**Orbital TIG welding head for pipe**

**Who it is for**
- Pipe shops, site contractors and welding schools, who order from our catalogue.
- They weld carbon and stainless pipe that is already in place, with no free end. Hand welds vary too much.

**What it must do**
- Go onto the pipe from the side, grip it, and carry a TIG torch with filler wire round the joint.
- Fit any pipe from 5 inch (141.3 mm) to 230 mm, centred within 1 mm, without parts to change.
- Turn 370° each way, at up to 1 rpm.
- Powered torch height: at least 30 mm, 10 mm/s. Powered weave: at least 30 mm, 25 mm/s.
- Torch leans by hand at least 25° each way along the pipe. The wire's aim shifts at least 2 mm each way across the joint.

**Limits**
- Straight pipe needed on one side of the joint: 350 mm.
- Turning parts, hoses apart, stay within 300 mm of the pipe's axis.
- Mass without hoses: 26 kg.
- Clamped by hand with no more than 150 N, and no slipping at any position round the pipe.
- Hoses pull with up to 30 N at the torch and 50 N where they are held.
- -10 to 60 °C.

**What it connects to**
- Our power source: 300 A at 65 %, high-frequency ignition, 24 V for drives, water at 3.5 bar, argon. No welding current may pass through the head's body.
- A separate feeder with 1.0 mm wire.

**Business**
- 100 a year. A premium tool: accuracy comes before price, but cost still counts.
- We are a machine shop. This volume pays for no moulds or press tools, and setting-up time is our scarcest labour.

---

**Getting round a pipe with no free end**

The pipe is fixed at both ends, so whatever turns round it must open. I weigh three layouts. A carriage on a band is light, but needs a band for each pipe size, and the brief allows no parts to change. A hinged ring closes fully, but puts two joints in the gear teeth and the running track. An open ring, a C that slips over the pipe, has neither fault. Its price is a gap in the teeth, which the drive must bridge.

I take the open ring. The slot is 232 mm wide, which leaves 1 mm a side for 230 pipe. The faceplate has a bore of radius 122 and an outer radius of 230, which leaves room for slides and hose posts inside the 300 mm limit. It is 10 mm aluminium plate, pocketed behind. Steel would add about 4 kg, and I have little more than 2 to spare.

**Driving a ring with a gap**

The ring gear has module 1.5 and 232 teeth before slotting, of which 177 remain. The gap is 55/232 of a turn, or 85°. Two drive gears stand 94° apart, so one always meshes. Two mirrored trains of idlers join them to one pinion of 32 teeth.

The torque needed, with every load at its worst angle at once:
- carrier, slides and torch, about 3.5 kg at up to 170 mm: 6 N m
- ring and faceplate with posts and anchor, about 6 kg at 60 mm: 3.5 N m
- hoses, 50 N at their anchor, 242 mm out, and 30 N at the torch, up to 190 mm out: 18 N m

That is about 27.5 N m. The gear motor gives 4.5 N m, times 7.25 is 32.6, and I rate it at 28 after losses. Those are a guess, so 0.5 N m to spare proves nothing: they have to be measured on the gear train, and a stronger gear motor fitted if they are greater. Its 7.5 rpm becomes 1.03 at the ring. With one drive gear carrying all, the tooth force is 28/0.174 = 161 N, or about 26 MPa at the root of a 9 mm tooth.

The ring is phosphor bronze, and the gears are tempered 42CrMo4. A solid bronze disc for the ring would weigh nearly 19 kg, mostly swarf, so I have it sand-cast. A tie bridges the gap during machining and is cut out last, so the ring keeps its shape while it is finished and hobbed.

Twelve bearings run inside a step in the ring, with 0.08 mm of play. The aluminium case outgrows the bronze by about 159.5 × 5.5e-6 × 40 = 0.035 mm at 60 °C, which this play allows for. Four more bearings outside the hub stand on eccentric pins, so play and wear can be taken up on the finished head. Steel pads and set screws hold the ring endways.

**One clamp, one axis**

A clamp worked by a screw alone is simple, but the jaws' lower tips stand 109 mm from the middle on 230 pipe and must pass 115. At 1.75 mm a turn that is over three turns, and about fourteen on 5 inch pipe, which the vees enclose further. So a screw with right- and left-hand M12 threads sets the size once, and a toggle lever grips. It swings each arm by 9°, which takes those tips out to about 138 mm on 230 pipe. Shut, the toggle rests past centre.

Swinging vee jaws have a fault: they hold small pipe higher. Between 5 inch and 230 mm the axis would wander by about 18 mm. I let the pivots ride on rollers in curved slots in two plates, which move the whole linkage to cancel that. The slots also allow for the arms' spring under load. The arms are 7075 for its strength, since they carry the jaws' force in bending. The jaws are stainless, so they leave no rust on stainless pipe. Each has a strip of metal-free brake lining, 13 mm wide and 3 mm thick, glued into a groove in its lower face and ground flush, where pipe under 175 mm touches it. The upper faces stay steel: lined as well, they would cut the filters off from small pipe. The clamp sits directly behind the housing, to keep the straight length short.

**Carrying the torch**

Height and weave use the same slide unit: two 8 mm rods, PTFE-lined bushes and an 8 × 2 ball screw. One set of pieces halves the setting up. The height slide stands 110 mm beside the torch, and its bushes are 26 mm apart. Carried from that side alone, the bridge would jam at a friction of 0.12, since 2 × 0.12 × 110/26 is about 1. A small profile rail in the torch's plane therefore carries the bridge, and the slide mainly drives it.

The height motor gives 0.11 N m, or 345 N at the screw before losses; I rate it at 250. It lifts about 50 N. Weave gets 141 N before losses, rated at 100, for about 40. A ball screw runs back under load, so the height motor has a brake. The weave motor has none.

The carrier shifts 60 mm by hand for pipe size. With the torch raised and the electrode let out 7 mm, the tip reaches 129.5 mm from the axis. A 230 pipe with a 3.5 mm arc needs 118.5.

**Current, water and hoses**

A slip ring for current, water and gas can't close round an open slot, so the hoses wind round four posts. The torch core is copper with silver-brazed brass unions. The return union carries 300 A through 38 mm², about 8 A/mm², and through 23 mm² at the root of its thread, about 13 A/mm², with water inside it. Laminate parts insulate the core, with about 16 mm of creepage, and the wire guide stands on a laminate bracket. Filter boards keep the ignition out of motors and encoders. Gas lens, collet, cup and back cap are standard torch parts, which a customer can buy anywhere.

At 100 a year nearly everything else is milled or turned from stock, with related bores made in one holding. Motors, bearings, screws and rail are bought.

**Order of work**

The case takes pads, rollers, ring and gears from the front, then the cover. The caliper is built on the bench and laid between its plates behind the case, and the motor unit follows. Faceplate, posts and anchor go on next. The slides are joined by their bridge and set on the carrier, where shims bring the rail's carriage level with the height slide. The carrier is then locked on with two knobs. The torch comes last. For service, both slide leads unplug, and the carrier lifts off once the torch's hoses and the wire's conduit are freed from the anchor and the knobs and lock blocks are removed.

**Against the brief**

- Pipe 141.3 to 230 mm: met, though 1 mm a side asks for care when hanging the head.
- Centred within 1 mm: to be tested. Above about 193 mm the pipe touches the jaws' upper legs at their rounded ends, which shifts it by a few tenths.
- 370°: to be tested with the hoses on; no hard stop limits it, so the power source has to count the turns and stop before the hoses pull tight, which is still to be agreed with the buyer. 1 rpm: met, 1.03.
- Height (30 mm, 10 mm/s): met, 40 mm at up to 13 mm/s. Weave (30 mm, 25 mm/s): met, 40 mm at up to 36 mm/s.
- Lean (25°): met, 30°. Wire (2 mm): met, 3 mm each way.
- Straight pipe (350 mm): met, about 335 mm with the torch leaned and weave fully forward.
- Turning radius (300 mm): met, 260 mm over the height slide's end screws, with the carrier right out.
- Mass (26 kg): my budget was 21.5 kg; the pieces add up to about 23.6. Met on that estimate, to be weighed.
- Grip at 150 N: not shown. Just above 175 mm, on dry steel, it comes to 4 × 914 × 0.15 × 0.0875 = 48 N m, no more than is needed, and oily pipe would slip. The lever has to be longer, for more force at the jaws, and arms and slots worked out again to suit. I estimate 1.65 kN a jaw, which on steel alone gives 4 × 914 × 0.15 × 0.071 = 39 N m on the smallest. The head on its side needs about 30 for its weight, 23.6 kg some 130 mm out, and 18 for the hoses, so 48. At 2 kN it holds 47, still just short, and the lever then takes 170 to 190 N. Hence the lining in the lower faces: at 0.3, the low end of its dry friction, and with the upper faces on steel, the same 1.65 kN holds 2 × 914 × (0.3 + 0.15) × 0.071 = 58 N m. Larger pipe would stick on the lining off centre, so it stays on steel. Grip and centring have to be tested from the smallest pipe up, damp and oily too.
- Hose pulls: met by height, 50 of 250 N, and weave, 40 of 100 N; open in rotation until its losses are known; the grip is the weak place.
- 300 A, high-frequency ignition, insulation, water at 3.5 bar and -10 to 60 °C: to be tested. Plain water freezes in the torch below 0 °C, so I have to ask the buyer for antifreeze in the cooling circuit.
- Wire of 1.0 mm: met, the nozzle's bore is 1.3.
- Cost: not costed; material, bought parts and machine hours have to be added up before release.

Two hazards stay open: the torch has no breakaway mount, so a collision bends something, and one has to be added at the torch arm; and on vertical pipe the unbraked weave slide may creep with the power off, so its motor needs a brake, and a ten-pin plug, like the height motor's.

design.py (build123d, millimetres) builds the pieces and their assembly, and ends with product, the parts list, where each made piece names the folder of its shop programs. Its other words: bodies: what moves as one, the first standing still; joins: how the copies of a body hold; joints: a tree, each at 0 in the pose drawn; stops: copies that meet at the end of a range; loops: pins that close a linkage; couples: gears, screws, belts and cables; followers: pushed along until they touch; springs: their two ends; cables: drawn only; order: each copy with the way it comes from, and how far; show: about six seconds of the product at work; stands: false if it is held, hung or bolted down; along: threaded on before the wire is fixed; pushed: stays until it is moved on; yearly: how many are made in a year; spec: the ratings, loads, sizes and flows of such a product; drives: what moves each axis; tools: tool points with their payload; tolerances: datums, sizes and fits that matter, by piece. Part 1 of 4:

FILE: design.py
"""Open-arc orbital TIG welding head with a caliper clamp, for pipe up to 230 mm.

The head's own frame: x to the right, y toward the handle, z along the pipe toward the torch.
Its origin lies on the pipe's axis, in the front of the faceplate.
"""

from math import acos, atan2, ceil, cos, degrees, dist, pi, radians, sin, sqrt, tan

from build123d import *


AXIS_HEIGHT = 188.5  # of the pipe over the tips of the faceplate
XP, XN, YP, YN, ZP, ZN = (1, 0, 0), (-1, 0, 0), (0, 1, 0), (0, -1, 0), (0, 0, 1), (0, 0, -1)
SIDES = (1, -1)  # right, left


def polar(radius, angle, *z):
    """A place at an angle clockwise from the handle."""
    return (radius * sin(radians(angle)), radius * cos(radians(angle)), *z)


def meet(p, a, q, b):
    """The place a from p and b from q, on the left of the line from p to q."""
    d = dist(p, q)
    turn = atan2(q[1] - p[1], q[0] - p[0]) + acos((a * a + d * d - b * b) / (2 * a * d))
    return (p[0] + a * cos(turn), p[1] + a * sin(turn))


def both(*points):
    """The points and their mirror images on the left."""
    return [(side * p[0], *p[1:]) for side in SIDES for p in points]


def around(half):
    return (-half, half)


def square(centre, pitch):
    return [(centre[0] + x, centre[1] + y) for x in around(pitch / 2) for y in around(pitch / 2)]


def level(points, z):
    return [(*p[:2], z) for p in points]


# Metric screws: pitch, clearance hole, counterbore, cap head, hexagon key
PITCH = {2.5: 0.45, 3: 0.5, 4: 0.7, 5: 0.8, 6: 1, 8: 1.25, 10: 1.5, 12: 1.75}
UNF_3_8, UNF_5_8 = (9.525, 25.4 / 24), (15.875, 25.4 / 18)  # diameter and pitch
CLEAR = {2.5: 2.9, 3: 3.4, 4: 4.5, 5: 5.5, 6: 6.6}
SINK = {3: 6, 4: 8, 5: 10, 6: 11}
HEAD = {2.5: 4.5, 3: 5.5, 4: 7, 5: 8.5, 6: 10}
KEY = {2.5: 2, 3: 2.5, 4: 3, 5: 4, 6: 5}
LEAD = 0.4  # lead-in of seats and shafts
RUN_OUT = 1.5  # of a fine thread before a shoulder
TIGHT, JOURNAL, SMALL_JOURNAL = 0.025, 0.01, 0.006  # what the holes of pressed pins are reamed under, and the interference of bearing seats
SNUG = 0.03  # clearance of a close running fit
EDGE = 0.8  # chamfer of the large plates

# Housing
SLOT = 232
TIP_R = 12
CASE_R, CASE_BORE = 222, 143
CASE_TOP, CASE_TOP_X, CASE_SIDE_X, CASE_KNEE = 315, 93, 188, 152
COVER_Z, SPLIT_Z, BACK_Z = -12, -22, -42
FLOOR_Z, LIP_Z, LIP_R = -33, -27, 159.2
GEAR_ROOM = 3  # from a pitch circle to the pocket's wall
WIDE_SINK, WIDE_SINK_DEPTH = 13, 6.5  # counterbores of cover and faceplate
COVER_SCREWS = both((100, 271), polar(203, 66), polar(203, 102), polar(203, 135))
# The cover's dowels stand in bored holes. The one beside the pinion keeps its bearings in line; the far one, with more play, only stops the cover turning
COVER_DOWELS, COVER_DOWEL_D, COVER_DOWEL_PLAY = [polar(203, 107), (19, 304)], 10, (0.08, 0.02)
RELIEF_R, RELIEF_W, RELIEFS = 200, 28, [(74, 94), (115, 123)]  # pockets that save weight
COVER_POCKET = [(46, 178, 10), (120, 140, 10), (158, 102, 10), (176, 146, 10), (116, 248, 10), (86, 258, 10), (82, 303, 10), (46, 303, 10)]
HANDLE_Z, HANDLE_TOP, HANDLE_TOP_X, HANDLE_KNEE = -17, 367, 70, 338
GRIP_X, GRIP_Y = 68.5, 358
HANDLE_SCREWS, HANDLE_GRIP = both((81, CASE_TOP, -32)), 18
CAP, CAP_T, CAP_BOSS, CAP_BOSS_H, CAP_PITCH, CAP_SPIGOT = 75, 3, 48, 3, 65, 36

# Gear train
MODULE, BACKLASH, RING_BACKLASH = 1.5, 0.03, 0.09  # what each tooth is thinned by
RING_TEETH, DRIVE_TEETH, IDLER_TEETH, PINION_TEETH = 232, 40, 50, 32
RING_LAST_TOOTH = 88  # counted each way from the top
GEAR_Z, GEAR_W = -32, 9
PINION_AT = (0, 273)
DRIVE_ANGLE, LOW_IDLER_R = 47, 220  # these two bring both trains into step with the ring
DRIVE_AT = polar(MODULE * (RING_TEETH + DRIVE_TEETH) / 2, DRIVE_ANGLE)
LOW_IDLER_AT = meet((0, 0), LOW_IDLER_R, DRIVE_AT, MODULE * (DRIVE_TEETH + IDLER_TEETH) / 2)
TOP_IDLER_AT = meet(PINION_AT, MODULE * (PINION_TEETH + IDLER_TEETH) / 2, LOW_IDLER_AT, MODULE * IDLER_TEETH)
TRAIN = [(DRIVE_AT, DRIVE_TEETH), (LOW_IDLER_AT, IDLER_TEETH), (TOP_IDLER_AT, IDLER_TEETH), (PINION_AT, PINION_TEETH)]
AXLES = both(DRIVE_AT, LOW_IDLER_AT, TOP_IDLER_AT)
B608, B625, B686, B6000, B6804 = (8, 22, 7), (5, 16, 5), (6, 13, 5), (10, 26, 8), (20, 32, 7)  # bore, outside, width
AXLE_BOSS, AXLE_Z, AXLE_HEAD = 12, -31, (11, 1.5)
IDLER_HOLES = (6, 12, 23)  # count, diameter, radius
HUB_R, TRACK_R, TRACK_Z = 162, 159.5, -25.5  # the ring's hub, and the step in its back in which the rollers run
TRACK_PLAY = 0.08  # of which tolerances may take 0.04, and the case's growth at 60 C 0.035
ROLLERS = [polar(TRACK_R - B625[1] / 2 - TRACK_PLAY, 22 * k - 121) for k in range(12)]
ROLLER_BOSS, ROLLER_NOTCH, ROLLER_HEAD = 8, 22, (7.5, 1)
# Four rollers outside the hub stand on eccentric pins, which a hexagon key turns to take up the ring's play and wear, and a nut locks
HUB_ROLLER_R, HUB_ROLLER_ANGLES, HUB_ROLLER_Z, ECCENTRIC = HUB_R + B625[1] / 2 + SNUG, (55, 120, -55, -120), -17.5, 0.3
HUB_PIN_COLLAR, HUB_PIN_WEB, HUB_PIN_THREAD, HUB_PIN_KEY, THIN_NUT = 1, 3, (6, 0.75), 3, (6, 10, 3)
HUB_NUT_Z = HUB_PIN_COLLAR + HUB_PIN_WEB
HUB_PIN_TOP = HUB_NUT_Z + THIN_NUT[2]
SPANNER_ROOM = 17  # round each nut, and in the faceplate under the carrier, where the rotor brings it over each pin and thrust screw
HUB_PINS = [Rot(0, 0, -angle) * Pos(-ECCENTRIC, HUB_ROLLER_R, HUB_ROLLER_Z) for angle in HUB_ROLLER_ANGLES]
HUB_ROLLERS = [polar(HUB_ROLLER_R, angle) for angle in HUB_ROLLER_ANGLES]
# The ring's flange runs between pads in the case and set screws in the cover, which set its end float
PAD_R = 168.5
PADS, PAD_HEAD, PAD_STEM = both(*(polar(PAD_R, a) for a in (22, 66, 110, 130))), (6.5, GEAR_Z - FLOOR_Z - SNUG), (4, 9)
HOME_MAGNET, HOME_SWITCH_Y, WIRE_WAY, WIRE_WAY_DEPTH, WIRE_HOLE_Y = (0, 166), 170.5, 8.5, 4.5, -22
MAGNET, SWITCH = (4, 2), (7, 4, 16)

# Rotation motor
TUBE, TUBE_WALL, TUBE_Z = 60, 3, (-224, -70)
SPACER_L, SPACER_FLANGE, SPACER_ROOM, SPACER_PITCH = 42, 6, 34, 42
TUBE_SCREW_IN, TUBE_SCREW_Y = 7, 12
TONGUE, TONGUE_L, DISC_D, DISC_L, HUB_D, HUB_L = 6, 6, 26, 17, 18, 17
BIG_MOTOR = dict(d=32, gear=43, can=45, encoder=12, boss=20, pcd=26, m=3, deep=7, shaft=8, flat=7, out=21)
END_CAP_T, END_CAP_SPIGOT, END_CAP_ROOM, PANEL = 4, 12, 30, 3
BOARD, BOARD_T, BOARD_PITCH, BOARD_HOLE, STANDOFF = 48, 1.6, 38, 8, 8
SUPPLY_PLUG, MOTOR_PLUG, HOME_PLUG = (0, 10), (0, -10), (0, -19)  # on the board
MOTOR_Z = BACK_Z - SPACER_L

# Clamp
PLATE_T, CLAMP_GAP, ARM_T = 6, 25, 24.9
CLAMP_Z = BACK_Z - PLATE_T - CLAMP_GAP / 2
PLATE_X, PLATE_LOW, PLATE_EAR, PLATE_KNEE, PLATE_TOP, PLATE_TOP_X = 146, 118, 104, 184, 240, 60
SCREW_Y, PIVOT_X, PIVOT_RANGE = 148, 56, (38, 56.5)  # for pipe of 120 to 231
# Clamped, the arms spring and the pipe sinks in the vees: by so much with the pivots at each of these places
PIPE_SINKS = {PIVOT_RANGE[0]: 0.5, 43: 0.75, 48: 1.1, PIVOT_X: 2, PIVOT_RANGE[1]: 2.05}
LINK, LINK_T, LINK_R, HEEL_R, LAP, PIN_D = 45, 12, 11, 7, 17, 10
TOGGLE_Y, TOGGLE_PAST, TOGGLE_OPEN = 203, -3, 36  # the links' slopes: shut, as drawn, and open
PIVOT = (PIVOT_X, SCREW_Y)
ARM_TOP = (LINK * cos(radians(TOGGLE_PAST)), TOGGLE_Y)
NUT_D, NUT_SHOULDER, CAM_PLAY = 24, (8, 0.5), 0.1
END_BLOCK_W, CENTRE_BLOCK_W, BLOCK_PLAY = 20, 14, 0.06
END_BLOCK_R = 10  # of the corner that the open arm passes
SADDLE_W, SADDLE_Y, SADDLE_GROOVE, SADDLE_FLOOR = 22, (164, 241), 2, 171  # the centre block's upper part, which runs in a groove of each plate
END_BLOCK_X = PLATE_X - END_BLOCK_W / 2
CLAMP_SCREWS, END_DOWELS = both((END_BLOCK_X, 112), (END_BLOCK_X, 166)), both((END_BLOCK_X, 176))
CLAMP_DOWELS = both((60, 200))
CROSS_D, CROSS_THREAD, CROSS_END, CROSS_END_D, COLLAR = 12, (24, 80), 110, 9, (18, 5)
CROSS_TIMING = 0.1  # its two threads are timed: both nuts stand equally far from the collars within this
SPINDLE_D, SPINDLE_X, SPINDLE_PINS = 14, (96, 202), (103, 186)
KNOB_D, KNOB_X, KNOB_HUB, KNOB_DISH = 39, (180, 192, 205), 20, (30, 3)
PIPE_SET, JAW_TILT = 228, 12  # the pipe that the jaws are set for, and the slope of a vee's middle line
JAW_Z, JAW_L, JAW_VEE, JAW_LEGS, JAW_T, JAW_SEAT = -45, 85, 129, (50, 70), 11, (10, 22)
JAW_SCREW_Y, JAW_DOWELS, INSERT_HOLES = 14, [(16, 8), (-16, -8)], (36, 36)
JAW_LINING = (29, 42, 3)  # where pipe under 175 touches a jaw's lower face, and the depth; the upper face stays steel, for the filters' contact with the pipe
ARM_BACK, FORK_DEPTH, FORK_R, WINDOW = 26, 28, 3.1, (36, 13)
OPENER = dict(wire=1.2, outer=10, active_coils=33, free_length=56, initial_tension=7)  # the spring that draws the arms' tops together, 0.9 N/mm
OPENER_PIN = (-2.5, -20.5)  # from the arm's top pin
ARM_OUTLINE = [(10, -22, 2), (26, -22, 5), (26, 26, 20), (11, 62, 60), (-18, 136, 60), (-30, 198, 10), (-52, 198, 10), (-67, 119, 23), (-35, 102, 30), (-15, 51, 2), (-8, 53, 5.5), (10, 23, 5.5)]
LEVER_OUTLINE = [(7, 11, 8), (-61, 152, 200), (-124, 194.5, 5.5), (-131, 184.5, 5.5), (-70.5, 143.5, 190), (-8, -11, 10.5), (56, -11, 10.5), (56, 9, 9)]
LEVER_T, LEVER_GRIP_T, LEVER_STEPS = 20, 15, (95, 148)  # it is thickest between the steps

# Rotor
FACE_R, FACE_BORE, FACE_T = 230, 122, 10
RING_BOLT_R = 153
RING_SCREWS = both(*(polar(RING_BOLT_R, a) for a in (23, 69, 115)))
RING_DOWELS = both(polar(RING_BOLT_R, 92))
FACE_RELIEF_R, FACE_RELIEF_W, FACE_RELIEF_DEPTH, FACE_RELIEFS = 192, 42, 6, [(81, 122), (8, 33)]
RING_RELIEF_W, RING_RELIEF_DEPTH, RING_RELIEFS = 11, 12, [(3.5, 17), (29, 63), (75, 86), (98, 109)]
POSTS = both((203, 76), (143, -137))
POST_D, POST_TOP, POST_FOOT, POST_STUD, POST_NUT = 10, 149, 10, 11, 5
DISC_OUT, DISC_T, DISC_OFFSET, DISC_TURNS = 44, 3, 12.5, (42, 312, 151, 262)
GUIDE_R, GUIDE_ANGLE, GUIDE_H, GUIDE_WALL, GUIDE_FLANGE, GUIDE_CORNER = (217, 244), 13.5, 77, 226, 5, 4
GUIDE_SCREWS = both((33, 220))
ANCHOR_TURN = degrees(atan2(POSTS[0][1], POSTS[0][0]))
ANCHOR_TOP, ANCHOR_NOSE, ANCHOR_X, ANCHOR_Y, ANCHOR_GAP, ANCHOR_CAP = 105, 8, 24, 22, 3, (11, 25)
ANCHOR_SCREW_Y, ANCHOR_SCREW_Z, ANCHOR_LAND, ANCHOR_SET_Z = 11, (19, 64.5), 9, 48
SLEEVE_D, SLEEVE_Z, CONDUIT_D, CONDUIT_Z, LEAD_D, LEAD_Z = 11, 86.5, 7, 55, 5, (33, 41)
LOCK_AT = [(163, 131), (-143, 124.5)]
LOCK_OUTLINE = [(19, -27.5, 3), (19, 27.5, 3), (0, 27.5, 3), (-12, 10.5, 3), (-12, -10.5, 3), (0, -27.5, 3)]
LOCK_H, LOCK_STEP, LOCK_HEEL, LOCK_PINS = 13, 11.45, -7, [(4.5, 20.5), (4.5, -20.5)]
LOCK_HOLES = [(13.5, 20), (13.5, -20)]
LOCK_KNOB, LOCK_NECK, LOCK_STUD = (31, 24), (16, 8), 22

# Carrier: the coarse setting
CARRIER_T, COARSE = 5, (-47, 13)
CARRIER_OUTLINE = [(-131.5, 66, 11), (-108, 66, 8), (-93, 95, 2), (-76, 95, 2), (-52, 112, 6), (77, 112, 6), (96, 66, 3), (151.5, 66, 4), (151.5, 174, 6), (134, 207, 3), (87, 207, 3), (70, 190, 6), (30, 190, 6), (20, 200, 6), (-16, 200, 6), (-26, 190, 6), (-107, 190, 6), (-131.5, 174, 3)]
CARRIER_SLOTS, KEY_D = [(136, 79, 170), (-116, 90, 170)], 4  # x, and the ends
KEY_PINS = [(CARRIER_SLOTS[0][0], CARRIER_SLOTS[0][1] + COARSE[1]), (CARRIER_SLOTS[1][0], CARRIER_SLOTS[1][2] + COARSE[0])]
TAB_X, TAB_Y, TAB_T, TAB_SCREW = (-93, -50), 112, 4, (-84, 102.5)  # a slit tab, whose set screw is locked clear of the faceplate
RAIL_X, RAIL_Y, RAIL_ENDS, RAIL_PITCH, RAIL_H, CARRIAGE_Y = 2, 150.5, (113, 199), 25, 13, 164  # miniature profile rail 12, long carriage
RAIL_W, RAIL_SUNK = 12, 0.3  # a groove aligns the rail; shims of about that depth bring the carriage level with the slider
RAIL_SCREWS = [(RAIL_X, RAIL_Y + k * RAIL_PITCH) for k in (-1, 0, 1)]
CARRIAGE_SCREWS = square((RAIL_X, CARRIAGE_Y), 20)

# Slide unit, used twice: x from its open face to its ribbed back, z along its travel
SLIDE_X, SLIDE_Y, SLIDE_L, LID_T = 67, 23, 104, 5
CHANNEL_Y, CHANNEL_X, CHANNEL_L, WELL_Z, WELL_WALL, LID_X = 16, 63, 80, 89, 3, 18
ROD_D, RODS, ROD_SEAT = 8, [(9, 9), (9, -9)], 7
LEADSCREW_X, LEADSCREW_LEAD, SLIDE_MOTOR_X, MOTOR_SEAT_Z = 28, 2, 50, 86
SMALL_MOTOR = dict(d=22, gear=18, can=32, encoder=12, boss=12, pcd=17, m=2.5, deep=4, shaft=4, flat=3.5, out=17.5)
BRAKE_L = 16  # between the arc motor and its encoder
SLIDE_GEAR_TEETH, SLIDE_GEAR_Z, SLIDE_GEAR_W, SLIDE_GEAR_HUB = 22, 93.5, 5, 12
SET_Z = SLIDE_GEAR_Z + SLIDE_GEAR_W / 2
RIBS, RIB_W, RIB_DEPTH, RIB_X = [10 * k for k in range(2, 7)], 3, 1.5, 40
FOOT_SCREWS, FOOT_DOWELS = [(8, 19), (8, -19), (60, 16), (60, -16)], [(17, 19.5), (17, -19.5)]
END_SCREWS = [(x, y) for x in (3.5, 13.5) for y in (-19.5, 19.5)]
LID_SCREW, SKIRT = (42, 98), (16, 14, 10)  # x and z; length, inner y, depth
SWITCH_X, SWITCH_Z, LEAD_HOLE, LEAD_GLAND = 43, (15, 65), (52, 25), 8  # each switch trips at the stroke's end, with the magnet 5 short of it
SLIDER_X, SLIDER_Y, SLIDER_L, LUG_X, LUG_L = (-2, 38), 15.5, 36, 16.5, 26
SLIDER_SCREWS, SLIDER_MAGNET, BUSH, BALL_NUT_SEAT = (7, 29), (-12, 18), (10, 10), 14.03
BALL_NUT_SCREWS = [(LEADSCREW_X + 10.5 * sin(radians(a)), 10.5 * cos(radians(a))) for a in (30, 150, 210, 330)]
STROKE, SLIDER_LOW = 40, 2
ARC_AT, ARC_SET = (110.5, 98, 14), 30  # the unit's origin, and its slider as drawn
WEAVE_AT, WEAVE_SET = (-41, 162, 16), 28
ARC = Plane(ARC_AT, x_dir=ZP, z_dir=YP).location
WEAVE = Plane(WEAVE_AT, x_dir=XN, z_dir=ZP).location
FOOT_T, FOOT_TOE, FOOT_TOE_SCREWS = 12, (11, 5.5), [(-10.5, -17.5), (6.5, -17.5)]
FOOT_HOLES = [(SLIDE_MOTOR_X + 4 * k, -9 * k) for k in (-1, 0, 1)] + [(-4, 0)]  # three vent the motor's room
HEEL_L, HEEL_SINK, HEEL_SCREWS = 12, 2.5, [(-12, 97), (12, 97)]  # toe and heel screws are tightened last, once the slide has been run along the rail
BRIDGE_Z, HUMP_X, HUMP_Z, TUNNEL, BRIDGE_HOLE = 6, (-28, 86), 23, 28, (-105, 10)
PLUG_BOX_X, PLUG_BOX_Y, PLUG_BOX_TOP, PLUG_BOX_LID, PLUG_BOX_END, PLUG_BOX_ROOF = (-27, 24), (157, 185), 86, 3, 6, 79
PLUG_BOX_ENDS = (PLUG_BOX_X[0] + PLUG_BOX_END / 2, PLUG_BOX_X[1] - PLUG_BOX_END / 2)
PLUG_BOX_SCREWS, BOARD_COVER_Z = [(x, 160.5) for x in PLUG_BOX_ENDS], 52
BOX_LID_SCREWS = [(2, 181.5), PLUG_BOX_SCREWS[0]]
PLUGS_AT = [(169, 37), (169, 66)]  # weave and arc
NOTCH_H, WEAVE_NOTCH, ARC_NOTCH = 4.5, (-21, -6), (18, 7)  # the lid grips the slides' leads in two notches; the arc lead's goes through a corner
NOTCH_Z = PLUG_BOX_TOP - NOTCH_H / 2
CLIP_AT, CLIP_ARM, CLIP_BAND, CLIP_OUT = (13, 78), 10, (9, 0.5), 5  # on the slide body: it keeps the weave lead in front of the hose guide
SLIDE_BOARD, SLIDE_BOARD_PLUGS, BOARD_BOSS = (37, 50), (3.5, 22), (6, 4)
SLIDE_BOARD_HOLES = [(15, 0), (-15, 19), (-15, -19)]  # the first lies midway between the sockets' tails

# Torch: its origin lies on the electrode, in the underside of the shelf
TORCH_AT = (0, 132, 170)
TORCH_ARM_X = (-40, -31)
TORCH_ARM_OUTLINE = [(7, -126, 2), (53, -126, 2), (53, -49), (49, -45), (37, -45, 6), (23, -25, 6), (21, 4.5), (17, 7.5), (-5, 7.5), (-9, 3.5), (-9, -33), (7, -75, 6)]
TILT_AT, TILT_R, TILT, TILT_PILOT = (3, -15), 13, 30, (10, 3)
TILT_PLATE_T, TILT_PLATE_Y, SHELF_Z, SHELF_T, SHELF_END, SHELF_HOLE = 7, (-9, 23), (-32, 14), 7, 33, 24
SHELF_X = TORCH_ARM_X[1] + TILT_PLATE_T
SHELF_SCREWS, JACKET_SCREWS = (-27.5, 9.5), [(-19.5, -20), (-19.5, 3)]
SHELF_RISE, KEY_WAY = 15, 4  # slots in the tilt plate raise the torch; a key reaches one screw past the arm's nose and the other through the arm
JACKET_X, JACKET_Y, INSULATOR_T, TRAY_WALL, SPIGOT_D, SPIGOT_END = 22, 28, 3, 2, 18, -4  # the insulator's walls and spigot give 16 of creepage
CORE_Y = SHELF_T + INSULATOR_T
CORE_X, CORE_Z, CORE_TOP, NOSE_D, NOSE_Y = (-11, 18), (-27.5, 9.5), 25, 13, 3
PORTS, PORT_D, CROSS_PORT_X = (3, -9, -21), 4, -6  # argon, water in, and water out with the current
PORT_Y = (CORE_Y + CORE_TOP) / 2
# Brass unions M8 x 1 with a cone, for 4 to 5 N m. Each has a hexagon to hold against, outside the collar; the middle one stands beyond its neighbours' ferrules
NIPPLE_D, NIPPLE_SEAT, NIPPLE_THREAD, NIPPLE_ENDS = 8, 6, (8, 1, 7), (54, 86, 54)
NIPPLE_HEX = (10, 5)
HOSE_NUT, FERRULE, SLEEVE_X, SLEEVE_T = (10, 11), (9, 12), (20, 105), (11.4, 13.4)
HOSE_END_L = HOSE_NUT[1] + 1 - NIPPLE_THREAD[2] + FERRULE[1]  # beyond the nipple
COLLAR_X, COLLAR_TOP = 40, 30
# Wear parts of the 17, 18 and 26 torches: stubby gas lens and back cap 3/8-24 UNF, cup 5/8-18 UNF
LENS_THREAD, COLLET_Y, CAP_BORE, CAP_BORE_Y, CAP_SEAL, CAP_SEAL_Y = 9, (-10.5, 18.5), 9.8, 24, (8, 1), 26
GASKET, CUP, CUP_THREAD, ELECTRODE = (29, 3), (28.5, 27), (-17, -5), (3.2, 70, -35.5)
BRACKET_X, BRACKET_SCREWS, BRACKET_GRIP = (20, SHELF_END), [(26.5, 6), (26.5, -23)], 5
BRACKET_OUTLINE = [(0, 13), (-6, 13), (-16, -32), (-16, -36), (0, -36)]
# The adjuster's arm rocks on a knuckle of the bracket, and its shoe slides across the joint; each is drawn by a screw against a spring
ROCKER_AT, KNUCKLE_R, KNUCKLE_Z, ROCK = (38.5, 3), 4, (-16, 4), (-5, 12)
ADJUSTER_OUTLINE = [(37, -11), (62, -11, 1), (62, -2, 1), (48, -2, 5.5), (42, 5.5, 8), (35, 8, 1), (35, 1)]
ADJUSTER_Z, LEDGE_Z, LEDGE_Y = (-24, 12), -15, -23
LUG, LUG_SLOT, HEIGHT_SCREW, HEIGHT_TURNS = ((46, 50), (-20, -5)), (-3, 1.5), (-11.5, -30.5), (-500, 2100)
HEIGHT_SPRING = dict(wire=1.2, outer=8, active_coils=5, free_length=18.5)  # 63 N
SHOE_OUTLINE, SHOE_Z, SHOE_SCREW = [(37, -19), (51, -19, 3), (53, -23), (63, -23, 1), (63, -11.05, 1), (37, -11.05)], (-11, 8), (52, -15.3)
SHOE_TOP, SHOE_PINS, SHOE_TRAVEL = SHOE_Z[1], [(58, -14.3), (58, -19.5)], 3
SHOE_STOP = (40, -18)  # a pin in the ledge, which ends the shoe's travel
SHOE_SPRING, SHOE_SPRING_L = dict(wire=0.8, outer=5, active_coils=12, free_length=22), 17  # 20 N
POOL_Y, WIRE_SLOPE, HOLDER_ALONG = -39, 10, 44.5  # parked, with the electrode drawn back behind the nozzle
# To weld, the electrode is let out and the height screw rocks the guide down: the wire then enters at 18 degrees, and the nozzle stays above the electrode's tip
WELDING_SET = {"stick-out": 7, "wire height screw": 1350}
HOLDER_AT = (HOLDER_ALONG * cos(radians(WIRE_SLOPE)), POOL_Y + HOLDER_ALONG * sin(radians(WIRE_SLOPE)), 0)
HOLDER = Location(HOLDER_AT, (0, 0, WIRE_SLOPE))
HOLDER_X, HOLDER_Y, HOLDER_Z, HOLDER_TAB, HOLDER_SLIT = 6, (-7, 11), (-8, 12), 19.5, 1
HOLDER_SCREW, PINCH_SCREW = (0, 16), (1, 7.5)
WIRE_TUBE, WIRE_TUBE_X, WIRE_STEP, NOZZLE, GLAND = 8, (-12, 41), (9, 26.5), (8, 21, 5.5), (11.5, 10.5)
WIRE_STUD, GLAND_AT, GLAND_THREAD, GLAND_LIP = 8.5, 2, 7, (5, 1.5)


# Features


def toward(point, way):
    """Where a screw's head bears when it goes in along way."""
    return Plane(point, z_dir=-Vector(way)).location


def holes(points, way, d, depth):
    with Locations(*(toward(p, way) for p in points)):
        Cylinder(d / 2, depth, align=(Align.CENTER, Align.CENTER, Align.MAX), mode=Mode.SUBTRACT)


def chamfered(points, way, d, mouth):
    with Locations(*(toward(p, way) for p in points)):
        Cone(d / 2, mouth / 2, (mouth - d) / 2, align=(Align.CENTER, Align.CENTER, Align.MAX), mode=Mode.SUBTRACT)


def seats(points, way, d, depth):
    """Reamed or bored holes with a lead-in."""
    holes(points, way, d, depth)
    chamfered(points, way, d, d + 2 * LEAD)


def tapped(points, way, m, depth):
    """Blind threads, with the tap drill's hole beyond them."""
    holes(points, way, m, depth)
    holes(points, way, m - PITCH[m], depth + round(3 * PITCH[m] * 2) / 2)


def counterbored(points, way, m, depth, sunk, d=None):
    holes(points, way, CLEAR[m], depth)
    holes(points, way, d or SINK[m], sunk)


def countersunk(points, way, m, depth):
    holes(points, way, CLEAR[m], depth)
    chamfered(points, way, CLEAR[m], 2.24 * m)


def outline(corners):
    """A sketch through corners (x, y) or (x, y, radius)."""
    with BuildSketch() as sketch:
        with BuildLine():
            Polyline(*(c[:2] for c in corners), close=True)
        make_face()
        for corner in corners:
            if len(corner) > 2:
                fillet(sketch.vertices().sort_by_distance((*corner[:2], 0))[0], corner[2])
    return sketch.sketch


def box(x, y, r=None):
    """The corners of a rectangle that spans x and y."""
    return [(a, b, r) if r else (a, b) for a, b in ((x[0], y[0]), (x[1], y[0]), (x[1], y[1]), (x[0], y[1]))]


def prism(corners, span, plane=Plane.XY, mode=Mode.ADD):
    """The outline on the plane, extruded over span along its normal."""
    extrude(plane.offset(span[0]) * outline(corners), amount=span[1] - span[0], dir=plane.z_dir, mode=mode)


def pocket(corners, span, plane=Plane.XY):
    prism(corners, span, plane, Mode.SUBTRACT)


def bosses(points, d, span):
    with Locations(*level(points, span[0])):
        Cylinder(d / 2, span[1] - span[0], align=(Align.CENTER, Align.CENTER, Align.MIN))


def turned(profile):
    """The half section (radius, z) revolved about z."""
    revolve(Plane.XZ * outline(profile), Axis.Z)


def arc_slot(radius, angles, width):
    with BuildSketch() as sketch:
        with BuildLine():
            path = ThreePointArc(*(polar(radius, a) for a in (angles[0], sum(angles) / 2, angles[1])))
        SlotArc(path, width)
    return sketch.sketch


def slot(start, end, width):
    with BuildSketch() as sketch:
        SlotCenterPoint(((start[0] + end[0]) / 2, (start[1] + end[1]) / 2), end, width)
    return sketch.sketch


def gear(module, teeth, which=None, thinned=BACKLASH):
    """Involute teeth of 20 degrees, the first on +x; which: the teeth that are there."""
    pitch_r = module * teeth / 2
    base, root, tip = pitch_r * cos(radians(20)), pitch_r - 1.25 * module, pitch_r + module
    low = max(base, root + 0.35 * module)
    involute = lambda r: tan(acos(base / r)) - acos(base / r)
    half = lambda r: (pi * module / 2 - thinned) / (2 * pitch_r) + involute(pitch_r) - involute(r)
    flank = [(root, half(low) + 0.2 * module / root), *((r, half(r)) for r in (low, (2 * low + tip) / 3, tip))]
    at = lambda r, a: (r * cos(a), r * sin(a))
    turns = [2 * pi * k / teeth for k in which or range(teeth)]
    edges = []
    for turn, after in zip(turns, turns[1:] + [turns[0] + 2 * pi]):
        rise, fall = ([at(r, turn + way * a) for r, a in flank] for way in (-1, 1))
        edges += [Edge.make_line(*rise[:2]), Edge.make_three_point_arc(*rise[1:]), Edge.make_three_point_arc(rise[3], at(tip, turn), fall[3])]
        edges += [Edge.make_three_point_arc(*fall[:0:-1]), Edge.make_line(fall[1], fall[0])]
        edges += [Edge.make_three_point_arc(fall[0], at(root, (turn + after) / 2), at(root, after - flank[0][1]))]
    return Face(Wire(edges))


def teeth_or_blank(module, teeth, span, cut):
    with BuildSketch(Plane.XY.offset(span[0])) as rim:
        add(gear(module, teeth)) if cut else Circle(module * (teeth / 2 + 1))
    extrude(rim.sketch, amount=span[1] - span[0])


def throat(bore):
    """The bore and the slot by which the pipe comes in."""
    with BuildSketch() as sketch:
        Circle(bore)
        Rectangle(SLOT, 2 * FACE_R, align=(Align.CENTER, Align.MAX))
    return sketch.sketch


# Housing


def housing_outline(bore):
    with BuildSketch() as sketch:
        Circle(CASE_R)
        add(outline([(CASE_SIDE_X, 0), (CASE_SIDE_X, CASE_KNEE, 6), (CASE_TOP_X, CASE_TOP, 2), (-CASE_TOP_X, CASE_TOP, 2), (-CASE_SIDE_X, CASE_KNEE, 6), (-CASE_SIDE_X, 0)]))
        add(throat(bore), mode=Mode.SUBTRACT)
        fillet(sketch.vertices().group_by(Axis.Y)[0], TIP_R)
        fillet([v for v in sketch.vertices() if abs(abs(v.X) - CASE_SIDE_X) < 0.01 and v.Y < CASE_KNEE - 10], 12)
    return sketch.sketch


def reliefs(radius, spans, width):
    return [arc_slot(radius, (side * a, side * b), width) for a, b in spans for side in SIDES]


def make_gear_case():
    with BuildPart() as case:
        extrude(Plane.XY.offset(BACK_Z) * housing_outline(CASE_BORE), amount=SPLIT_Z - BACK_Z, dir=ZP)
        with BuildSketch(Plane.XY.offset(LIP_Z)):
            Circle(HUB_R)
        extrude(amount=SPLIT_Z - LIP_Z, mode=Mode.SUBTRACT)
        with BuildSketch(Plane.XY.offset(FLOOR_Z)):  # the room of ring and gears, round the lip
            Circle(MODULE * RING_TEETH / 2 + GEAR_ROOM + 0.5)
            Polygon(*(at for at, _ in TRAIN), *((-x, y) for (x, y), _ in TRAIN[2::-1]), align=None)
            for at, teeth in TRAIN:
                with Locations(*both(at)):
                    Circle(MODULE * teeth / 2 + GEAR_ROOM)
            Circle(LIP_R, mode=Mode.SUBTRACT)
            with Locations(*ROLLERS, *HUB_ROLLERS):
                Circle(ROLLER_NOTCH / 2)
        extrude(amount=SPLIT_Z - FLOOR_Z, mode=Mode.SUBTRACT)
        with BuildSketch(Plane.XY.offset(SPLIT_Z)):
            add(reliefs(RELIEF_R, RELIEFS, RELIEF_W))
        extrude(amount=-16, mode=Mode.SUBTRACT)
        wire_hole = (0, PINION_AT[1] + WIRE_HOLE_Y)
        with BuildSketch(Plane.XY.offset(FLOOR_Z)):  # bed of the home switch and its lead
            add(slot((0, LIP_R + WIRE_WAY / 2 + 0.8), wire_hole, WIRE_WAY))
        extrude(amount=-WIRE_WAY_DEPTH, mode=Mode.SUBTRACT)
        bosses(AXLES, AXLE_BOSS, (FLOOR_Z, AXLE_Z))
        bosses(ROLLERS, ROLLER_BOSS, (FLOOR_Z, GEAR_Z))
        floor = FLOOR_Z - BACK_Z
        seats(level(AXLES, AXLE_Z), ZN, B608[0] - TIGHT, AXLE_Z - BACK_Z)
        seats(level(ROLLERS, GEAR_Z), ZN, B625[0] - TIGHT, GEAR_Z - BACK_Z)
        seats([(*PINION_AT, FLOOR_Z)], ZN, B6804[1] - JOURNAL, B6804[2])
        holes([(*PINION_AT, FLOOR_Z)], ZN, B6804[1] - 4, floor)
        seats(level(PADS, FLOOR_Z), ZN, PAD_STEM[0] - TIGHT, floor)
        holes([(*wire_hole, FLOOR_Z)], ZN, 4.5, floor)
        countersunk([(0, HOME_SWITCH_Y, BACK_Z)], ZP, 3, floor)
        tapped(level(COVER_SCREWS, SPLIT_Z), ZN, 6, 14)
        seats(level(COVER_DOWELS, SPLIT_Z), ZN, COVER_DOWEL_D - TIGHT, SPLIT_Z - BACK_Z)
        seats(level(CLAMP_DOWELS, BACK_Z), ZP, 5 - TIGHT, floor)
        holes(level(CLAMP_SCREWS, FLOOR_Z), ZN, 6, floor)
        holes(level(square(PINION_AT, SPACER_PITCH), BACK_Z), ZP, 5, floor)
        tapped(HANDLE_SCREWS, YN, 6, 14)
    return case.part


def make_case_cover():
    thick, pins = COVER_Z - SPLIT_Z, [tuple(pin.position) for pin in HUB_PINS]
    with BuildPart() as cover:
        extrude(Plane.XY.offset(SPLIT_Z) * housing_outline(HUB_R + 0.5), amount=thick, dir=ZP)
        for pin in HUB_PINS:
            extrude(pin * Pos(0, 0, HUB_NUT_Z) * slot((0, 0), (0, -SPANNER_ROOM), SPANNER_ROOM), amount=thick, dir=ZP, mode=Mode.SUBTRACT)
        chamfer(cover.edges().group_by(Axis.Z)[-1], EDGE)
        with BuildSketch(Plane.XY.offset(SPLIT_Z)):
            add(reliefs(RELIEF_R, RELIEFS, RELIEF_W))
            add(outline(box(around(38), (180, 228), 10)))
            add(outline(COVER_POCKET))
            add(outline([(-x, y, r) for x, y, r in reversed(COVER_POCKET)]))
        extrude(amount=thick - 3, mode=Mode.SUBTRACT)
        counterbored(level(COVER_SCREWS, COVER_Z), ZN, 6, thick, WIDE_SINK_DEPTH, WIDE_SINK)
        for at, play in zip(COVER_DOWELS, COVER_DOWEL_PLAY):
            seats([(*at, SPLIT_Z)], ZP, COVER_DOWEL_D + play, thick)
        seats([(*PINION_AT, SPLIT_Z)], ZP, CAP_SPIGOT, thick)
        holes(level(square(PINION_AT, CAP_PITCH), COVER_Z), ZN, 5, thick)
        holes(level(HUB_ROLLERS, SPLIT_Z), ZP, ROLLER_NOTCH, HUB_ROLLER_Z + HUB_PIN_COLLAR - SPLIT_Z)
        seats(level(pins, HUB_ROLLER_Z + HUB_NUT_Z), ZN, HUB_PIN_THREAD[0] + 0.02, HUB_PIN_WEB)
        holes(level(PADS, SPLIT_Z), ZP, 6, thick)
    return cover.part


def make_bearing_cap():
    spigot = COVER_Z - SPLIT_Z - 1
    with BuildPart() as cap:
        prism(box(around(CAP / 2), around(CAP / 2), 4), (0, CAP_T))
        turned([(0, CAP_T), (CAP_BOSS / 2, CAP_T), (CAP_BOSS / 2, CAP_T + CAP_BOSS_H - EDGE), (CAP_BOSS / 2 - EDGE, CAP_T + CAP_BOSS_H), (0, CAP_T + CAP_BOSS_H)])
        radius = (CAP_SPIGOT - 0.01) / 2
        turned([(0, 0), (0, -spigot), (radius - LEAD, -spigot), (radius, LEAD - spigot), (radius, 0)])
        seats([(0, 0, -spigot)], ZP, B6000[1] - JOURNAL, B6000[2] + 0.3)
        holes([(0, 0, -spigot)], ZP, B6000[1] - 5, B6000[2] + 2)
        holes(level(square((0, 0), CAP_PITCH), 0), ZP, CLEAR[5], CAP_T)
    return cap.part


def make_handle():
    knee, top, grip = (y - CASE_TOP for y in (HANDLE_KNEE, HANDLE_TOP, GRIP_Y))
    right = [(GRIP_X, grip, 5.5), (GRIP_X, 0), (CASE_TOP_X, 0), (CASE_TOP_X, knee, 3), (HANDLE_TOP_X, top, 5)]
    with BuildPart() as handle:
        prism(right + [(-x, *rest) for x, *rest in reversed(right)], (BACK_Z, HANDLE_Z))
        chamfer(handle.edges().filter_by(Plane.XY), EDGE)
        counterbored([(x, top, z) for x, _, z in HANDLE_SCREWS], YN, 6, top, top - HANDLE_GRIP)
    return handle.part


def make_ring_gear(cut=True, gap=True):
    """Cut: with its teeth; gap: opened for the pipe."""
    root = MODULE * (RING_TEETH / 2 - 1.25)
    with BuildPart() as ring:
        with BuildSketch(Plane.XY.offset(GEAR_Z)):
            if cut:
                add(gear(MODULE, RING_TEETH, range(-RING_LAST_TOOTH, RING_LAST_TOOTH + 1), RING_BACKLASH), rotation=90)
            else:
                Circle(MODULE * (RING_TEETH / 2 + 1))
                Polygon((0, 0), *both(polar(2 * root, (RING_LAST_TOOTH + 0.5) * 360 / RING_TEETH))[::-1], align=None, mode=Mode.SUBTRACT)
                Circle(root)
        extrude(amount=GEAR_W)
        bosses([(0, 0)], 2 * HUB_R, (GEAR_Z + GEAR_W, -FACE_T))
        seats([(0, 0, GEAR_Z)], ZP, 2 * TRACK_R, TRACK_Z - GEAR_Z)
        holes([(0, 0, 0)], ZN, 2 * CASE_BORE, -GEAR_Z)
        if gap:
            pocket(box(around(SLOT / 2), (-FACE_R, 0)), (GEAR_Z, 0))
        with BuildSketch(Plane.XY.offset(-FACE_T)):
            add(reliefs((CASE_BORE + HUB_R) / 2, RING_RELIEFS, RING_RELIEF_W))
        extrude(amount=-RING_RELIEF_DEPTH, mode=Mode.SUBTRACT)
        holes(level(RING_SCREWS, -FACE_T), ZN, 6, -FACE_T - TRACK_Z)
        seats(level(RING_DOWELS, -FACE_T), ZN, 5 - TIGHT, -FACE_T - TRACK_Z)
        holes([(*HOME_MAGNET, GEAR_Z)], ZP, MAGNET[0] + 0.1, MAGNET[1] + 0.3)
    return ring.part


def idler(teeth, cut, stock):
    """Its shoulder lies under the bearing, so that it can't climb out of mesh."""
    seat = B608[1] - JOURNAL - 2 * stock
    with BuildPart() as wheel:
        teeth_or_blank(MODULE, teeth, (0, GEAR_W), cut)
        holes([(0, 0, GEAR_W)], ZN, seat, GEAR_Z + GEAR_W - AXLE_Z)
        chamfered([(0, 0, GEAR_W)], ZN, seat, B608[1] + 2 * LEAD)
        holes([(0, 0, 0)], ZP, B608[1] - 3, GEAR_W)
    return wheel.part


def make_drive_gear(cut=True, stock=0):
    return idler(DRIVE_TEETH, cut, stock)


def make_idler(cut=True, stock=0):
    count, d, radius = IDLER_HOLES
    with BuildPart() as wheel:
        add(idler(IDLER_TEETH, cut, stock))
        with PolarLocations(radius, count):
            Hole(d / 2)
    return wheel.part


def make_pinion(cut=True, stock=0):
    """Its origin lies in the back of the case."""
    rear, front, floor, split = (B6804[0] + JOURNAL) / 2 + stock, (B6000[0] + JOURNAL) / 2 + stock, FLOOR_Z - BACK_Z, SPLIT_Z - BACK_Z
    end = split + 1 + B6000[2]
    with BuildPart() as pinion:
        turned([(0, -TONGUE_L), (rear - 0.5, -TONGUE_L), (rear, 0.5 - TONGUE_L), (rear, floor), (11.5, floor), (11.5, floor + 0.5), (7, floor + 0.5), (7, split + 1), (front, split + 1), (front, end - 0.5), (front - 0.5, end), (0, end)])
        teeth_or_blank(MODULE, PINION_TEETH, (floor + 0.5, split - 0.5), cut)
        for side in SIDES:
            pocket(box(around(15), (side * (TONGUE - SNUG) / 2, side * 15)), (-TONGUE_L, 0))
    return pinion.part


def headed_pin(d, head, length, stock, ramp=0):
    """Stock: what is ground off its shank; ramp: a lead-in round its head."""
    r, (rim, top) = d / 2 + stock, (head[0] / 2, head[1])
    crown = [(rim, top - ramp), (rim - 2 * ramp, top)] if ramp else [(rim, top)]
    with BuildPart() as pin:
        turned([(0, -length), (d / 2 - LEAD, -length), (r, LEAD + stock - length), (r, 0), (rim, 0), *crown, (0, top)])
    return pin.part


def make_idler_axle(stock=0):
    return headed_pin(B608[0], AXLE_HEAD, AXLE_Z + B608[2] - BACK_Z - 0.5, stock)


def make_roller_pin(stock=0):
    return headed_pin(B625[0], ROLLER_HEAD, GEAR_Z + B625[2] - BACK_Z - 0.5, stock)


def make_thrust_pad(stock=0):
    return headed_pin(PAD_STEM[0], PAD_HEAD, PAD_STEM[1], stock, LEAD)


def make_hub_roller_pin(cut=True, stock=0):
    """Its nut draws its collar against the cover. Cut: with its eccentric stem and its socket; stock: what is ground off the stem."""
    r, collar, stem, top = HUB_PIN_THREAD[0] / 2, ROLLER_BOSS / 2, (B625[0] + SMALL_JOURNAL) / 2 + stock, HUB_PIN_TOP
    with BuildPart() as pin:
        turned([(0, 0), (collar, 0), (collar, HUB_PIN_COLLAR), (r, HUB_PIN_COLLAR), (r, top - LEAD), (r - LEAD, top), (0, top)])
        if cut:
            bosses([(ECCENTRIC, 0)], 2 * stem, (-B625[2], 0))
            chamfer(pin.edges().sort_by(Axis.Z)[0], LEAD + stock)
            key_socket(top, HUB_PIN_KEY, HUB_PIN_KEY)
        else:
            bosses([(0, 0)], 2 * collar, (-B625[2], 0))
        holes([(0, 0, top)], ZN, HUB_PIN_KEY + 0.1, HUB_PIN_KEY + 0.5)
    return pin.part


# Rotation motor unit

SPIGOT = TUBE / 2 - TUBE_WALL - 0.1


def bolt_circle(motor, centre=(0, 0)):
    return square(centre, motor["pcd"] / sqrt(2))


def tube_screws(x, z):
    return [(x, y, z) for y in around(TUBE_SCREW_Y)]


def make_motor_spacer():
    step = TUBE_Z[1] - BACK_Z
    with BuildPart() as spacer:
        prism(box(around(TUBE / 2), around(TUBE / 2), 2), (step, 0))
        prism(box(around(SPIGOT), around(SPIGOT), 3), (-SPACER_L, step))
        holes([(0, 0, 0)], ZN, SPACER_ROOM, SPACER_L - SPACER_FLANGE)
        seats([(0, 0, -SPACER_L)], ZP, BIG_MOTOR["boss"] + 0.1, SPACER_FLANGE)
        holes(level(bolt_circle(BIG_MOTOR), -SPACER_L), ZP, CLEAR[3], SPACER_FLANGE)
        holes(level(square((0, 0), SPACER_PITCH), 0), ZN, CLEAR[5], SPACER_L)
        holes([(0, WIRE_HOLE_Y, 0)], ZN, 6, SPACER_L)
        for side in SIDES:
            tapped(tube_screws(side * SPIGOT, step - TUBE_SCREW_IN), (-side, 0, 0), 4, 10)
    return spacer.part


def make_coupling_disc():
    """The insulating middle of an Oldham coupling."""
    depth = TONGUE_L - 0.2
    with BuildPart() as disc:
        turned(box((0, DISC_D / 2), (-DISC_L, 0)))
        pocket(box(around(DISC_D), around(TONGUE / 2)), (-depth, 0))
        pocket(box(around(TONGUE / 2), around(DISC_D)), (-DISC_L, depth - DISC_L))
    return disc.part


def make_motor_hub():
    r = HUB_D / 2
    with BuildPart() as hub:
        turned([(0, -HUB_L), (r, -HUB_L), (r, TONGUE_L - LEAD), (r - LEAD, TONGUE_L), (0, TONGUE_L)])
        for side in SIDES:
            pocket(box((side * (TONGUE - SNUG) / 2, side * HUB_D), around(HUB_D)), (0, TONGUE_L))
        seats([(0, 0, -HUB_L)], ZP, BIG_MOTOR["shaft"] + 0.03, HUB_L - 2.5)
        holes([(r, 0, -HUB_L / 2)], XN, 5, r)
    return hub.part


def make_motor_tube():
    length = TUBE_Z[1] - TUBE_Z[0]
    with BuildPart() as tube:
        with BuildSketch():
            Rectangle(TUBE, TUBE)
            Rectangle(TUBE - 2 * TUBE_WALL, TUBE - 2 * TUBE_WALL, mode=Mode.SUBTRACT)
        extrude(amount=length)
        for side in SIDES:
            for z in (TUBE_SCREW_IN, length - TUBE_SCREW_IN):
                holes(tube_screws(side * TUBE / 2, z), (-side, 0, 0), CLEAR[4], TUBE_WALL)
    return tube.part


def make_end_cap():
    with BuildPart() as cap:
        prism(box(around(TUBE / 2), around(TUBE / 2), 2), (-END_CAP_T, 0))
        prism(box(around(SPIGOT), around(SPIGOT), 3), (0, END_CAP_SPIGOT))
        holes([(0, 0, END_CAP_SPIGOT)], ZN, END_CAP_ROOM, END_CAP_SPIGOT + END_CAP_T - PANEL)
        holes([(0, 0, -END_CAP_T)], ZP, 16.2, PANEL)  # GX16 panel socket
        tapped(level(square((0, 0), BOARD_PITCH), END_CAP_SPIGOT), ZN, 3, 7)
        for side in SIDES:
            tapped(tube_screws(side * SPIGOT, TUBE_SCREW_IN), (-side, 0, 0), 4, 10)
    return cap.part


def make_filter_board():
    with BuildPart() as board:
        prism(box(around(BOARD / 2), around(BOARD / 2)), (0, BOARD_T))
        holes(level(square((0, 0), BOARD_PITCH), 0), ZP, 3.2, BOARD_T)
        holes([(0, 0, 0)], ZP, BOARD_HOLE, BOARD_T)
    return board.part


# Clamp

VEE_AT = polar(PIPE_SET / 2 / sin(radians(JAW_VEE / 2)), 90 - JAW_TILT)  # the root of the vee, from the pipe's axis
JAW_AT = (VEE_AT[0], VEE_AT[1] + PIPE_SINKS[PIVOT_X])
JAW = Location((*JAW_AT, 0), (0, 0, JAW_TILT))
ARM_PIVOT, ARM_PIN = (tuple((JAW.inverse() * Pos(*p)).position)[:2] for p in (PIVOT, ARM_TOP))


def toggle(slope):
    """With the links at this slope: the height of their common pin, and the lever's angle on its arm."""
    x = LINK * cos(radians(slope))
    y = SCREW_Y + sqrt(dist(PIVOT, ARM_TOP) ** 2 - (x - PIVOT_X) ** 2)
    swing = degrees(atan2(y - SCREW_Y, x - PIVOT_X) - atan2(TOGGLE_Y - SCREW_Y, ARM_TOP[0] - PIVOT_X))
    return y + LINK * sin(radians(slope)), slope - TOGGLE_PAST + swing


SHUT_Y, THROW = toggle(TOGGLE_PAST)[0], round(toggle(TOGGLE_OPEN)[1])
LINK_HEEL = (FORK_DEPTH - HEEL_R) / sin(radians(THROW + TOGGLE_PAST + JAW_TILT))  # open, it meets the floor of the arm's fork
OPENER_AT = (ARM_PIN[0] + OPENER_PIN[0], ARM_PIN[1] + OPENER_PIN[1])
OPENER_X, OPENER_Y, _ = (JAW * Pos(*OPENER_AT)).position
OPENER_L = round(2 * OPENER_X + 3, 1)  # inside its hooks


def pipe_height(x):
    """With the toggle shut and the pivots at x: where the vees would hold the pipe's axis if the pivots kept their height."""
    top = meet((0, SHUT_Y), LINK, (x, SCREW_Y), dist(PIVOT, ARM_TOP))
    swing = degrees(atan2(top[1] - SCREW_Y, top[0] - x) - atan2(TOGGLE_Y - SCREW_Y, ARM_TOP[0] - PIVOT_X))
    root = (Location((x, SCREW_Y), swing) * Pos(JAW_AT[0] - PIVOT_X, JAW_AT[1] - SCREW_Y)).position
    return root.Y - root.X * tan(radians(JAW_TILT + swing))

# Rollers on the nuts run in curved slots, which lift the whole linkage so that a clamped pipe of any size lies on the rotor's axis
CAM = [(x, SCREW_Y - pipe_height(x) + sinks) for x, sinks in PIPE_SINKS.items()]
LIFT = [round(CAM[k][1] - SCREW_Y, 2) for k in (0, -1)]


def make_clamp_plate():
    """Its grooved face lies toward the linkage."""
    ear = PLATE_X - END_BLOCK_W
    right = [(ear - 16, PLATE_LOW, 8), (ear, PLATE_EAR, 3), (PLATE_X, PLATE_EAR, 3), (PLATE_X, PLATE_KNEE, 6), (PLATE_TOP_X, PLATE_TOP, 6)]
    with BuildPart() as plate:
        with BuildSketch():
            add(outline(right + [(-x, y, r) for x, y, r in reversed(right)]))
            for side in SIDES:
                for places in (CAM[:3], CAM[2:]):
                    SlotArc(Edge.make_three_point_arc(*((side * x, y) for x, y in places)), B686[1] + CAM_PLAY, mode=Mode.SUBTRACT)
        extrude(amount=PLATE_T)
        pocket(box(around((SADDLE_W + BLOCK_PLAY) / 2), (SADDLE_Y[0] + LIFT[0] - 4, PLATE_TOP + 10), 3.5), (PLATE_T - SADDLE_GROOVE, PLATE_T))
        holes(level(CLAMP_SCREWS, 0), ZP, CLEAR[6], PLATE_T)
        seats(level(END_DOWELS + CLAMP_DOWELS, PLATE_T), ZN, 5.03, PLATE_T)
    return plate.part


def make_end_block():
    inner, *others = box(around(END_BLOCK_W / 2), (PLATE_EAR - SCREW_Y, PLATE_KNEE - 2 - SCREW_Y), 3)
    with BuildPart() as block:
        prism([(*inner[:2], END_BLOCK_R), *others], around(CLAMP_GAP / 2))
        holes([(0, y - SCREW_Y, CLAMP_GAP / 2) for _, y in CLAMP_SCREWS[:2]], ZN, CLEAR[6], CLAMP_GAP)
        seats([(0, END_DOWELS[0][1] - SCREW_Y, CLAMP_GAP / 2)], ZN, 5 - TIGHT, CLAMP_GAP)
        extrude(Plane.YZ * slot((LIFT[0] - 0.5, 0), (LIFT[1] + 0.5, 0), SPINDLE_D + 0.5), amount=END_BLOCK_W, both=True, mode=Mode.SUBTRACT)
    return block.part


def make_centre_block():
    """It rides up and down with the cross screw. Its cheeks guide the centre pin, which the shut toggle presses into the ends of their slots."""
    low, top = (y - SCREW_Y for y in SADDLE_Y)
    right = [(CENTRE_BLOCK_W / 2, PLATE_LOW - SCREW_Y), (CENTRE_BLOCK_W / 2, low - 4, 5.5), (SADDLE_W / 2, low), (SADDLE_W / 2, top)]
    with BuildPart() as block:
        prism(right + [(-x, *rest) for x, *rest in reversed(right)], around(ARM_T / 2))
        prism(box(around(SADDLE_W / 2), (low, top)), around(CLAMP_GAP / 2 + SADDLE_GROOVE - 0.2))
        pocket(box(around(CROSS_D / 2), (-CLAMP_GAP, CROSS_D / 2 + 0.2)), around(CENTRE_BLOCK_W), Plane.YZ)
        pocket(box((SADDLE_FLOOR - SCREW_Y, 2 * top), around(LINK_T / 2 + 0.1), 5.5), around(SADDLE_W), Plane.YZ)
        extrude(slot((0, SHUT_Y - SCREW_Y), (0, 2 * top), PIN_D + SNUG), amount=CLAMP_GAP, both=True, mode=Mode.SUBTRACT)
    return block.part


def make_cross_screw():
    """Along z: the right-hand thread on +z, the left-hand one on -z."""
    r, end, neck = CROSS_D / 2, CROSS_END_D / 2 - 0.02, (CENTRE_BLOCK_W + BLOCK_PLAY) / 2
    half = [(r - 0.03, neck), (COLLAR[0] / 2, neck), (COLLAR[0] / 2, neck + COLLAR[1]), (r, neck + COLLAR[1]), (r, CROSS_THREAD[1] - 1.5), (end, CROSS_THREAD[1]), (end, CROSS_END - LEAD), (end - LEAD, CROSS_END), (0, CROSS_END)]
    with BuildPart() as screw:
        turned(half + [(a, -z) for a, z in reversed(half)])
        holes([(r, 0, z) for z in around(SPINDLE_PINS[0])], XN, 3, CROSS_D)
    return screw.part


def make_pivot_nut():
    r, pin, shoulder, seat = (NUT_D - SNUG) / 2, (B686[0] - SNUG) / 2, NUT_SHOULDER[0] / 2, ARM_T / 2 + NUT_SHOULDER[1]
    top = seat + B686[2]
    half = [(r, ARM_T / 2 - LEAD), (r - LEAD, ARM_T / 2), (shoulder, ARM_T / 2), (shoulder, seat), (pin, seat), (pin, top - LEAD), (pin - LEAD, top), (0, top)]
    with BuildPart() as nut:
        turned(half + [(a, -z) for a, z in reversed(half)])
        holes([(NUT_D / 2, 0, 0)], XN, CROSS_D, NUT_D)
    return nut.part


def make_spindle():
    r, length = SPINDLE_D / 2, SPINDLE_X[1] - SPINDLE_X[0]
    with BuildPart() as spindle:
        turned([(0, 0), (r - 0.5, 0), (r, 0.5), (r, length - 0.5), (r - 0.5, length), (0, length)])
        seats([(0, 0, 0)], ZP, CROSS_END_D, CROSS_END - SPINDLE_X[0] + 1)
        holes([(r, 0, x - SPINDLE_X[0]) for x in SPINDLE_PINS], XN, 3, SPINDLE_D)
    return spindle.part


def make_clamp_knob():
    r, (_, neck, top), bore = KNOB_D / 2, (x - KNOB_X[0] for x in KNOB_X), SPINDLE_D / 2 + 0.015
    dish, floor = KNOB_DISH[0] / 2, top - KNOB_DISH[1]
    with BuildPart() as knob:
        turned([(bore + LEAD, 0), (KNOB_HUB / 2, 0), (KNOB_HUB / 2, neck), (r - 1, neck), (r, neck + 1), (r, top - 1), (r - 1, top), (dish, top), (dish - 1, floor), (bore, floor), (bore, LEAD)])
        holes([(KNOB_HUB / 2, 0, SPINDLE_PINS[1] - KNOB_X[0])], XN, 3, KNOB_HUB)
    return knob.part


def make_clamp_arm():
    with BuildPart() as arm:
        prism(ARM_OUTLINE, around(ARM_T / 2))
        seats([(*ARM_PIVOT, ARM_T / 2)], ZN, NUT_D, ARM_T)
        seats([(*ARM_PIN, ARM_T / 2)], ZN, PIN_D - TIGHT, ARM_T)
        holes([(*OPENER_AT, ARM_T / 2)], ZN, 3, ARM_T)
        pocket(box((ARM_PIN[1] - FORK_DEPTH, ARM_PIN[1] + FORK_DEPTH), around(LINK_T / 2 + 0.1), FORK_R), (-80, 0), Plane.YZ)
        pocket(box((ARM_PIVOT[1] - WINDOW[0] / 2, ARM_PIVOT[1] + WINDOW[0] / 2), around(WINDOW[1] / 2), 5.5), (-80, 0), Plane.YZ)
        holes([(ARM_BACK, y, 0) for y in around(JAW_SCREW_Y)], XN, CLEAR[6], ARM_BACK - JAW_SEAT[0])
        seats([(ARM_BACK, *p) for p in JAW_DOWELS], XN, 4 - TIGHT, ARM_BACK - JAW_SEAT[0])
    return arm.part


def on_vee(along, side, out=0):
    """A place on the jaw's upper (1) or lower (-1) face, or out behind it."""
    a = radians(JAW_VEE / 2)
    return (-along * cos(a) + out * sin(a), side * (along * sin(a) + out * cos(a)))


def lining_section(play=0, over=0):
    """The lining's place in the jaw's lower face; over: how far it is drawn out beyond the face."""
    low, high, deep = JAW_LINING
    return [on_vee(low - play, -1, deep), on_vee(low - play, -1, -over), on_vee(high + play, -1, -over), on_vee(high + play, -1, deep)]


def make_jaw():
    """One piece serves both sides: it has a pair of threads for the arm at each end."""
    (upper, lower), (seat, half), arm_z = JAW_LEGS, JAW_SEAT, JAW_L / 2 - (JAW_Z - CLAMP_Z)
    with BuildPart() as jaw:
        prism([(0, 0, 35), (*on_vee(upper, 1), 4), (*on_vee(upper, 1, JAW_T), 5), (seat, half, 10), (seat, -half, 10), (*on_vee(lower, -1, JAW_T), 5), (*on_vee(lower, -1), 4)], around(JAW_L / 2))
        pocket(lining_section(0.05, 1), around(JAW_L / 2))
        tapped([(seat, y, z) for y in around(JAW_SCREW_Y) for z in around(arm_z)], XN, 6, 10.5)
        seats([(seat, y, middle + z) for y, z in JAW_DOWELS for middle in around(arm_z)], XN, 4.02, 9)
        for side, along in zip(SIDES, INSERT_HOLES):  # for liners that spare a polished pipe
            holes([(*on_vee(along, side), 0)], (*on_vee(0, side, 1), 0), 5, 20)
    return jaw.part


def make_jaw_lining():
    """Glued into the jaw's groove, and ground flush with the steel."""
    with BuildPart() as lining:
        prism(lining_section(), around(JAW_L / 2))
        holes([(*on_vee(INSERT_HOLES[1], -1), 0)], (*on_vee(0, -1, 1), 0), 5, JAW_LINING[2])
    return lining.part


def half_lap(slope, side):
    with Locations(Rot(0, 0, slope) * Pos(LINK + LINK_R, 0, side * (LINK_T / 2 - 0.05))):
        Box(2 * (LINK_R + LAP), 4 * LINK_R, LINK_T, mode=Mode.SUBTRACT)


def make_clamp_lever():
    with BuildPart() as lever:
        prism(LEVER_OUTLINE, around(LEVER_T / 2))
        for side in SIDES:
            pocket(box(around(150), (-50, LEVER_STEPS[0])), sorted((side * LINK_T / 2, side * LEVER_T)))
            pocket(box(around(150), (LEVER_STEPS[1], 250)), sorted((side * LEVER_GRIP_T / 2, side * LEVER_T)))
        half_lap(TOGGLE_PAST, 1)
        seats([(0, 0, LINK_T / 2)], ZN, PIN_D + SNUG, LINK_T)
        seats([polar(LINK, 90 - TOGGLE_PAST, -0.05)], ZN, PIN_D - TIGHT, LINK_T)
    return lever.part


def make_toggle_link():
    with BuildPart() as link:
        extrude(slot((0, 0), (LINK, 0), 2 * LINK_R), amount=LINK_T / 2, both=True)
        with BuildSketch() as heel:
            Circle(LINK_R)
            add(slot((-LINK_HEEL, 0), (0, 0), 2 * HEEL_R))
            fillet(heel.vertices().filter_by_position(Axis.X, -LINK_R, 0), HEEL_R)
        extrude(amount=LINK_T / 2 - FORK_R, both=True)
        half_lap(0, 1)
        seats([(0, 0, LINK_T / 2), (LINK, 0, -0.05)], ZN, PIN_D + 0.03, LINK_T)
    return link.part


def make_opening_spring():
    return coil_spring(OPENER, OPENER_L)


# Rotor

LOCKS = [Location((*at, 0), (0, 0, turn)) for at, turn in zip(LOCK_AT, (180, 0))]
LOCK_DOWELS = [tuple((lock * Pos(*p)).position)[:2] for lock in LOCKS for p in LOCK_PINS]
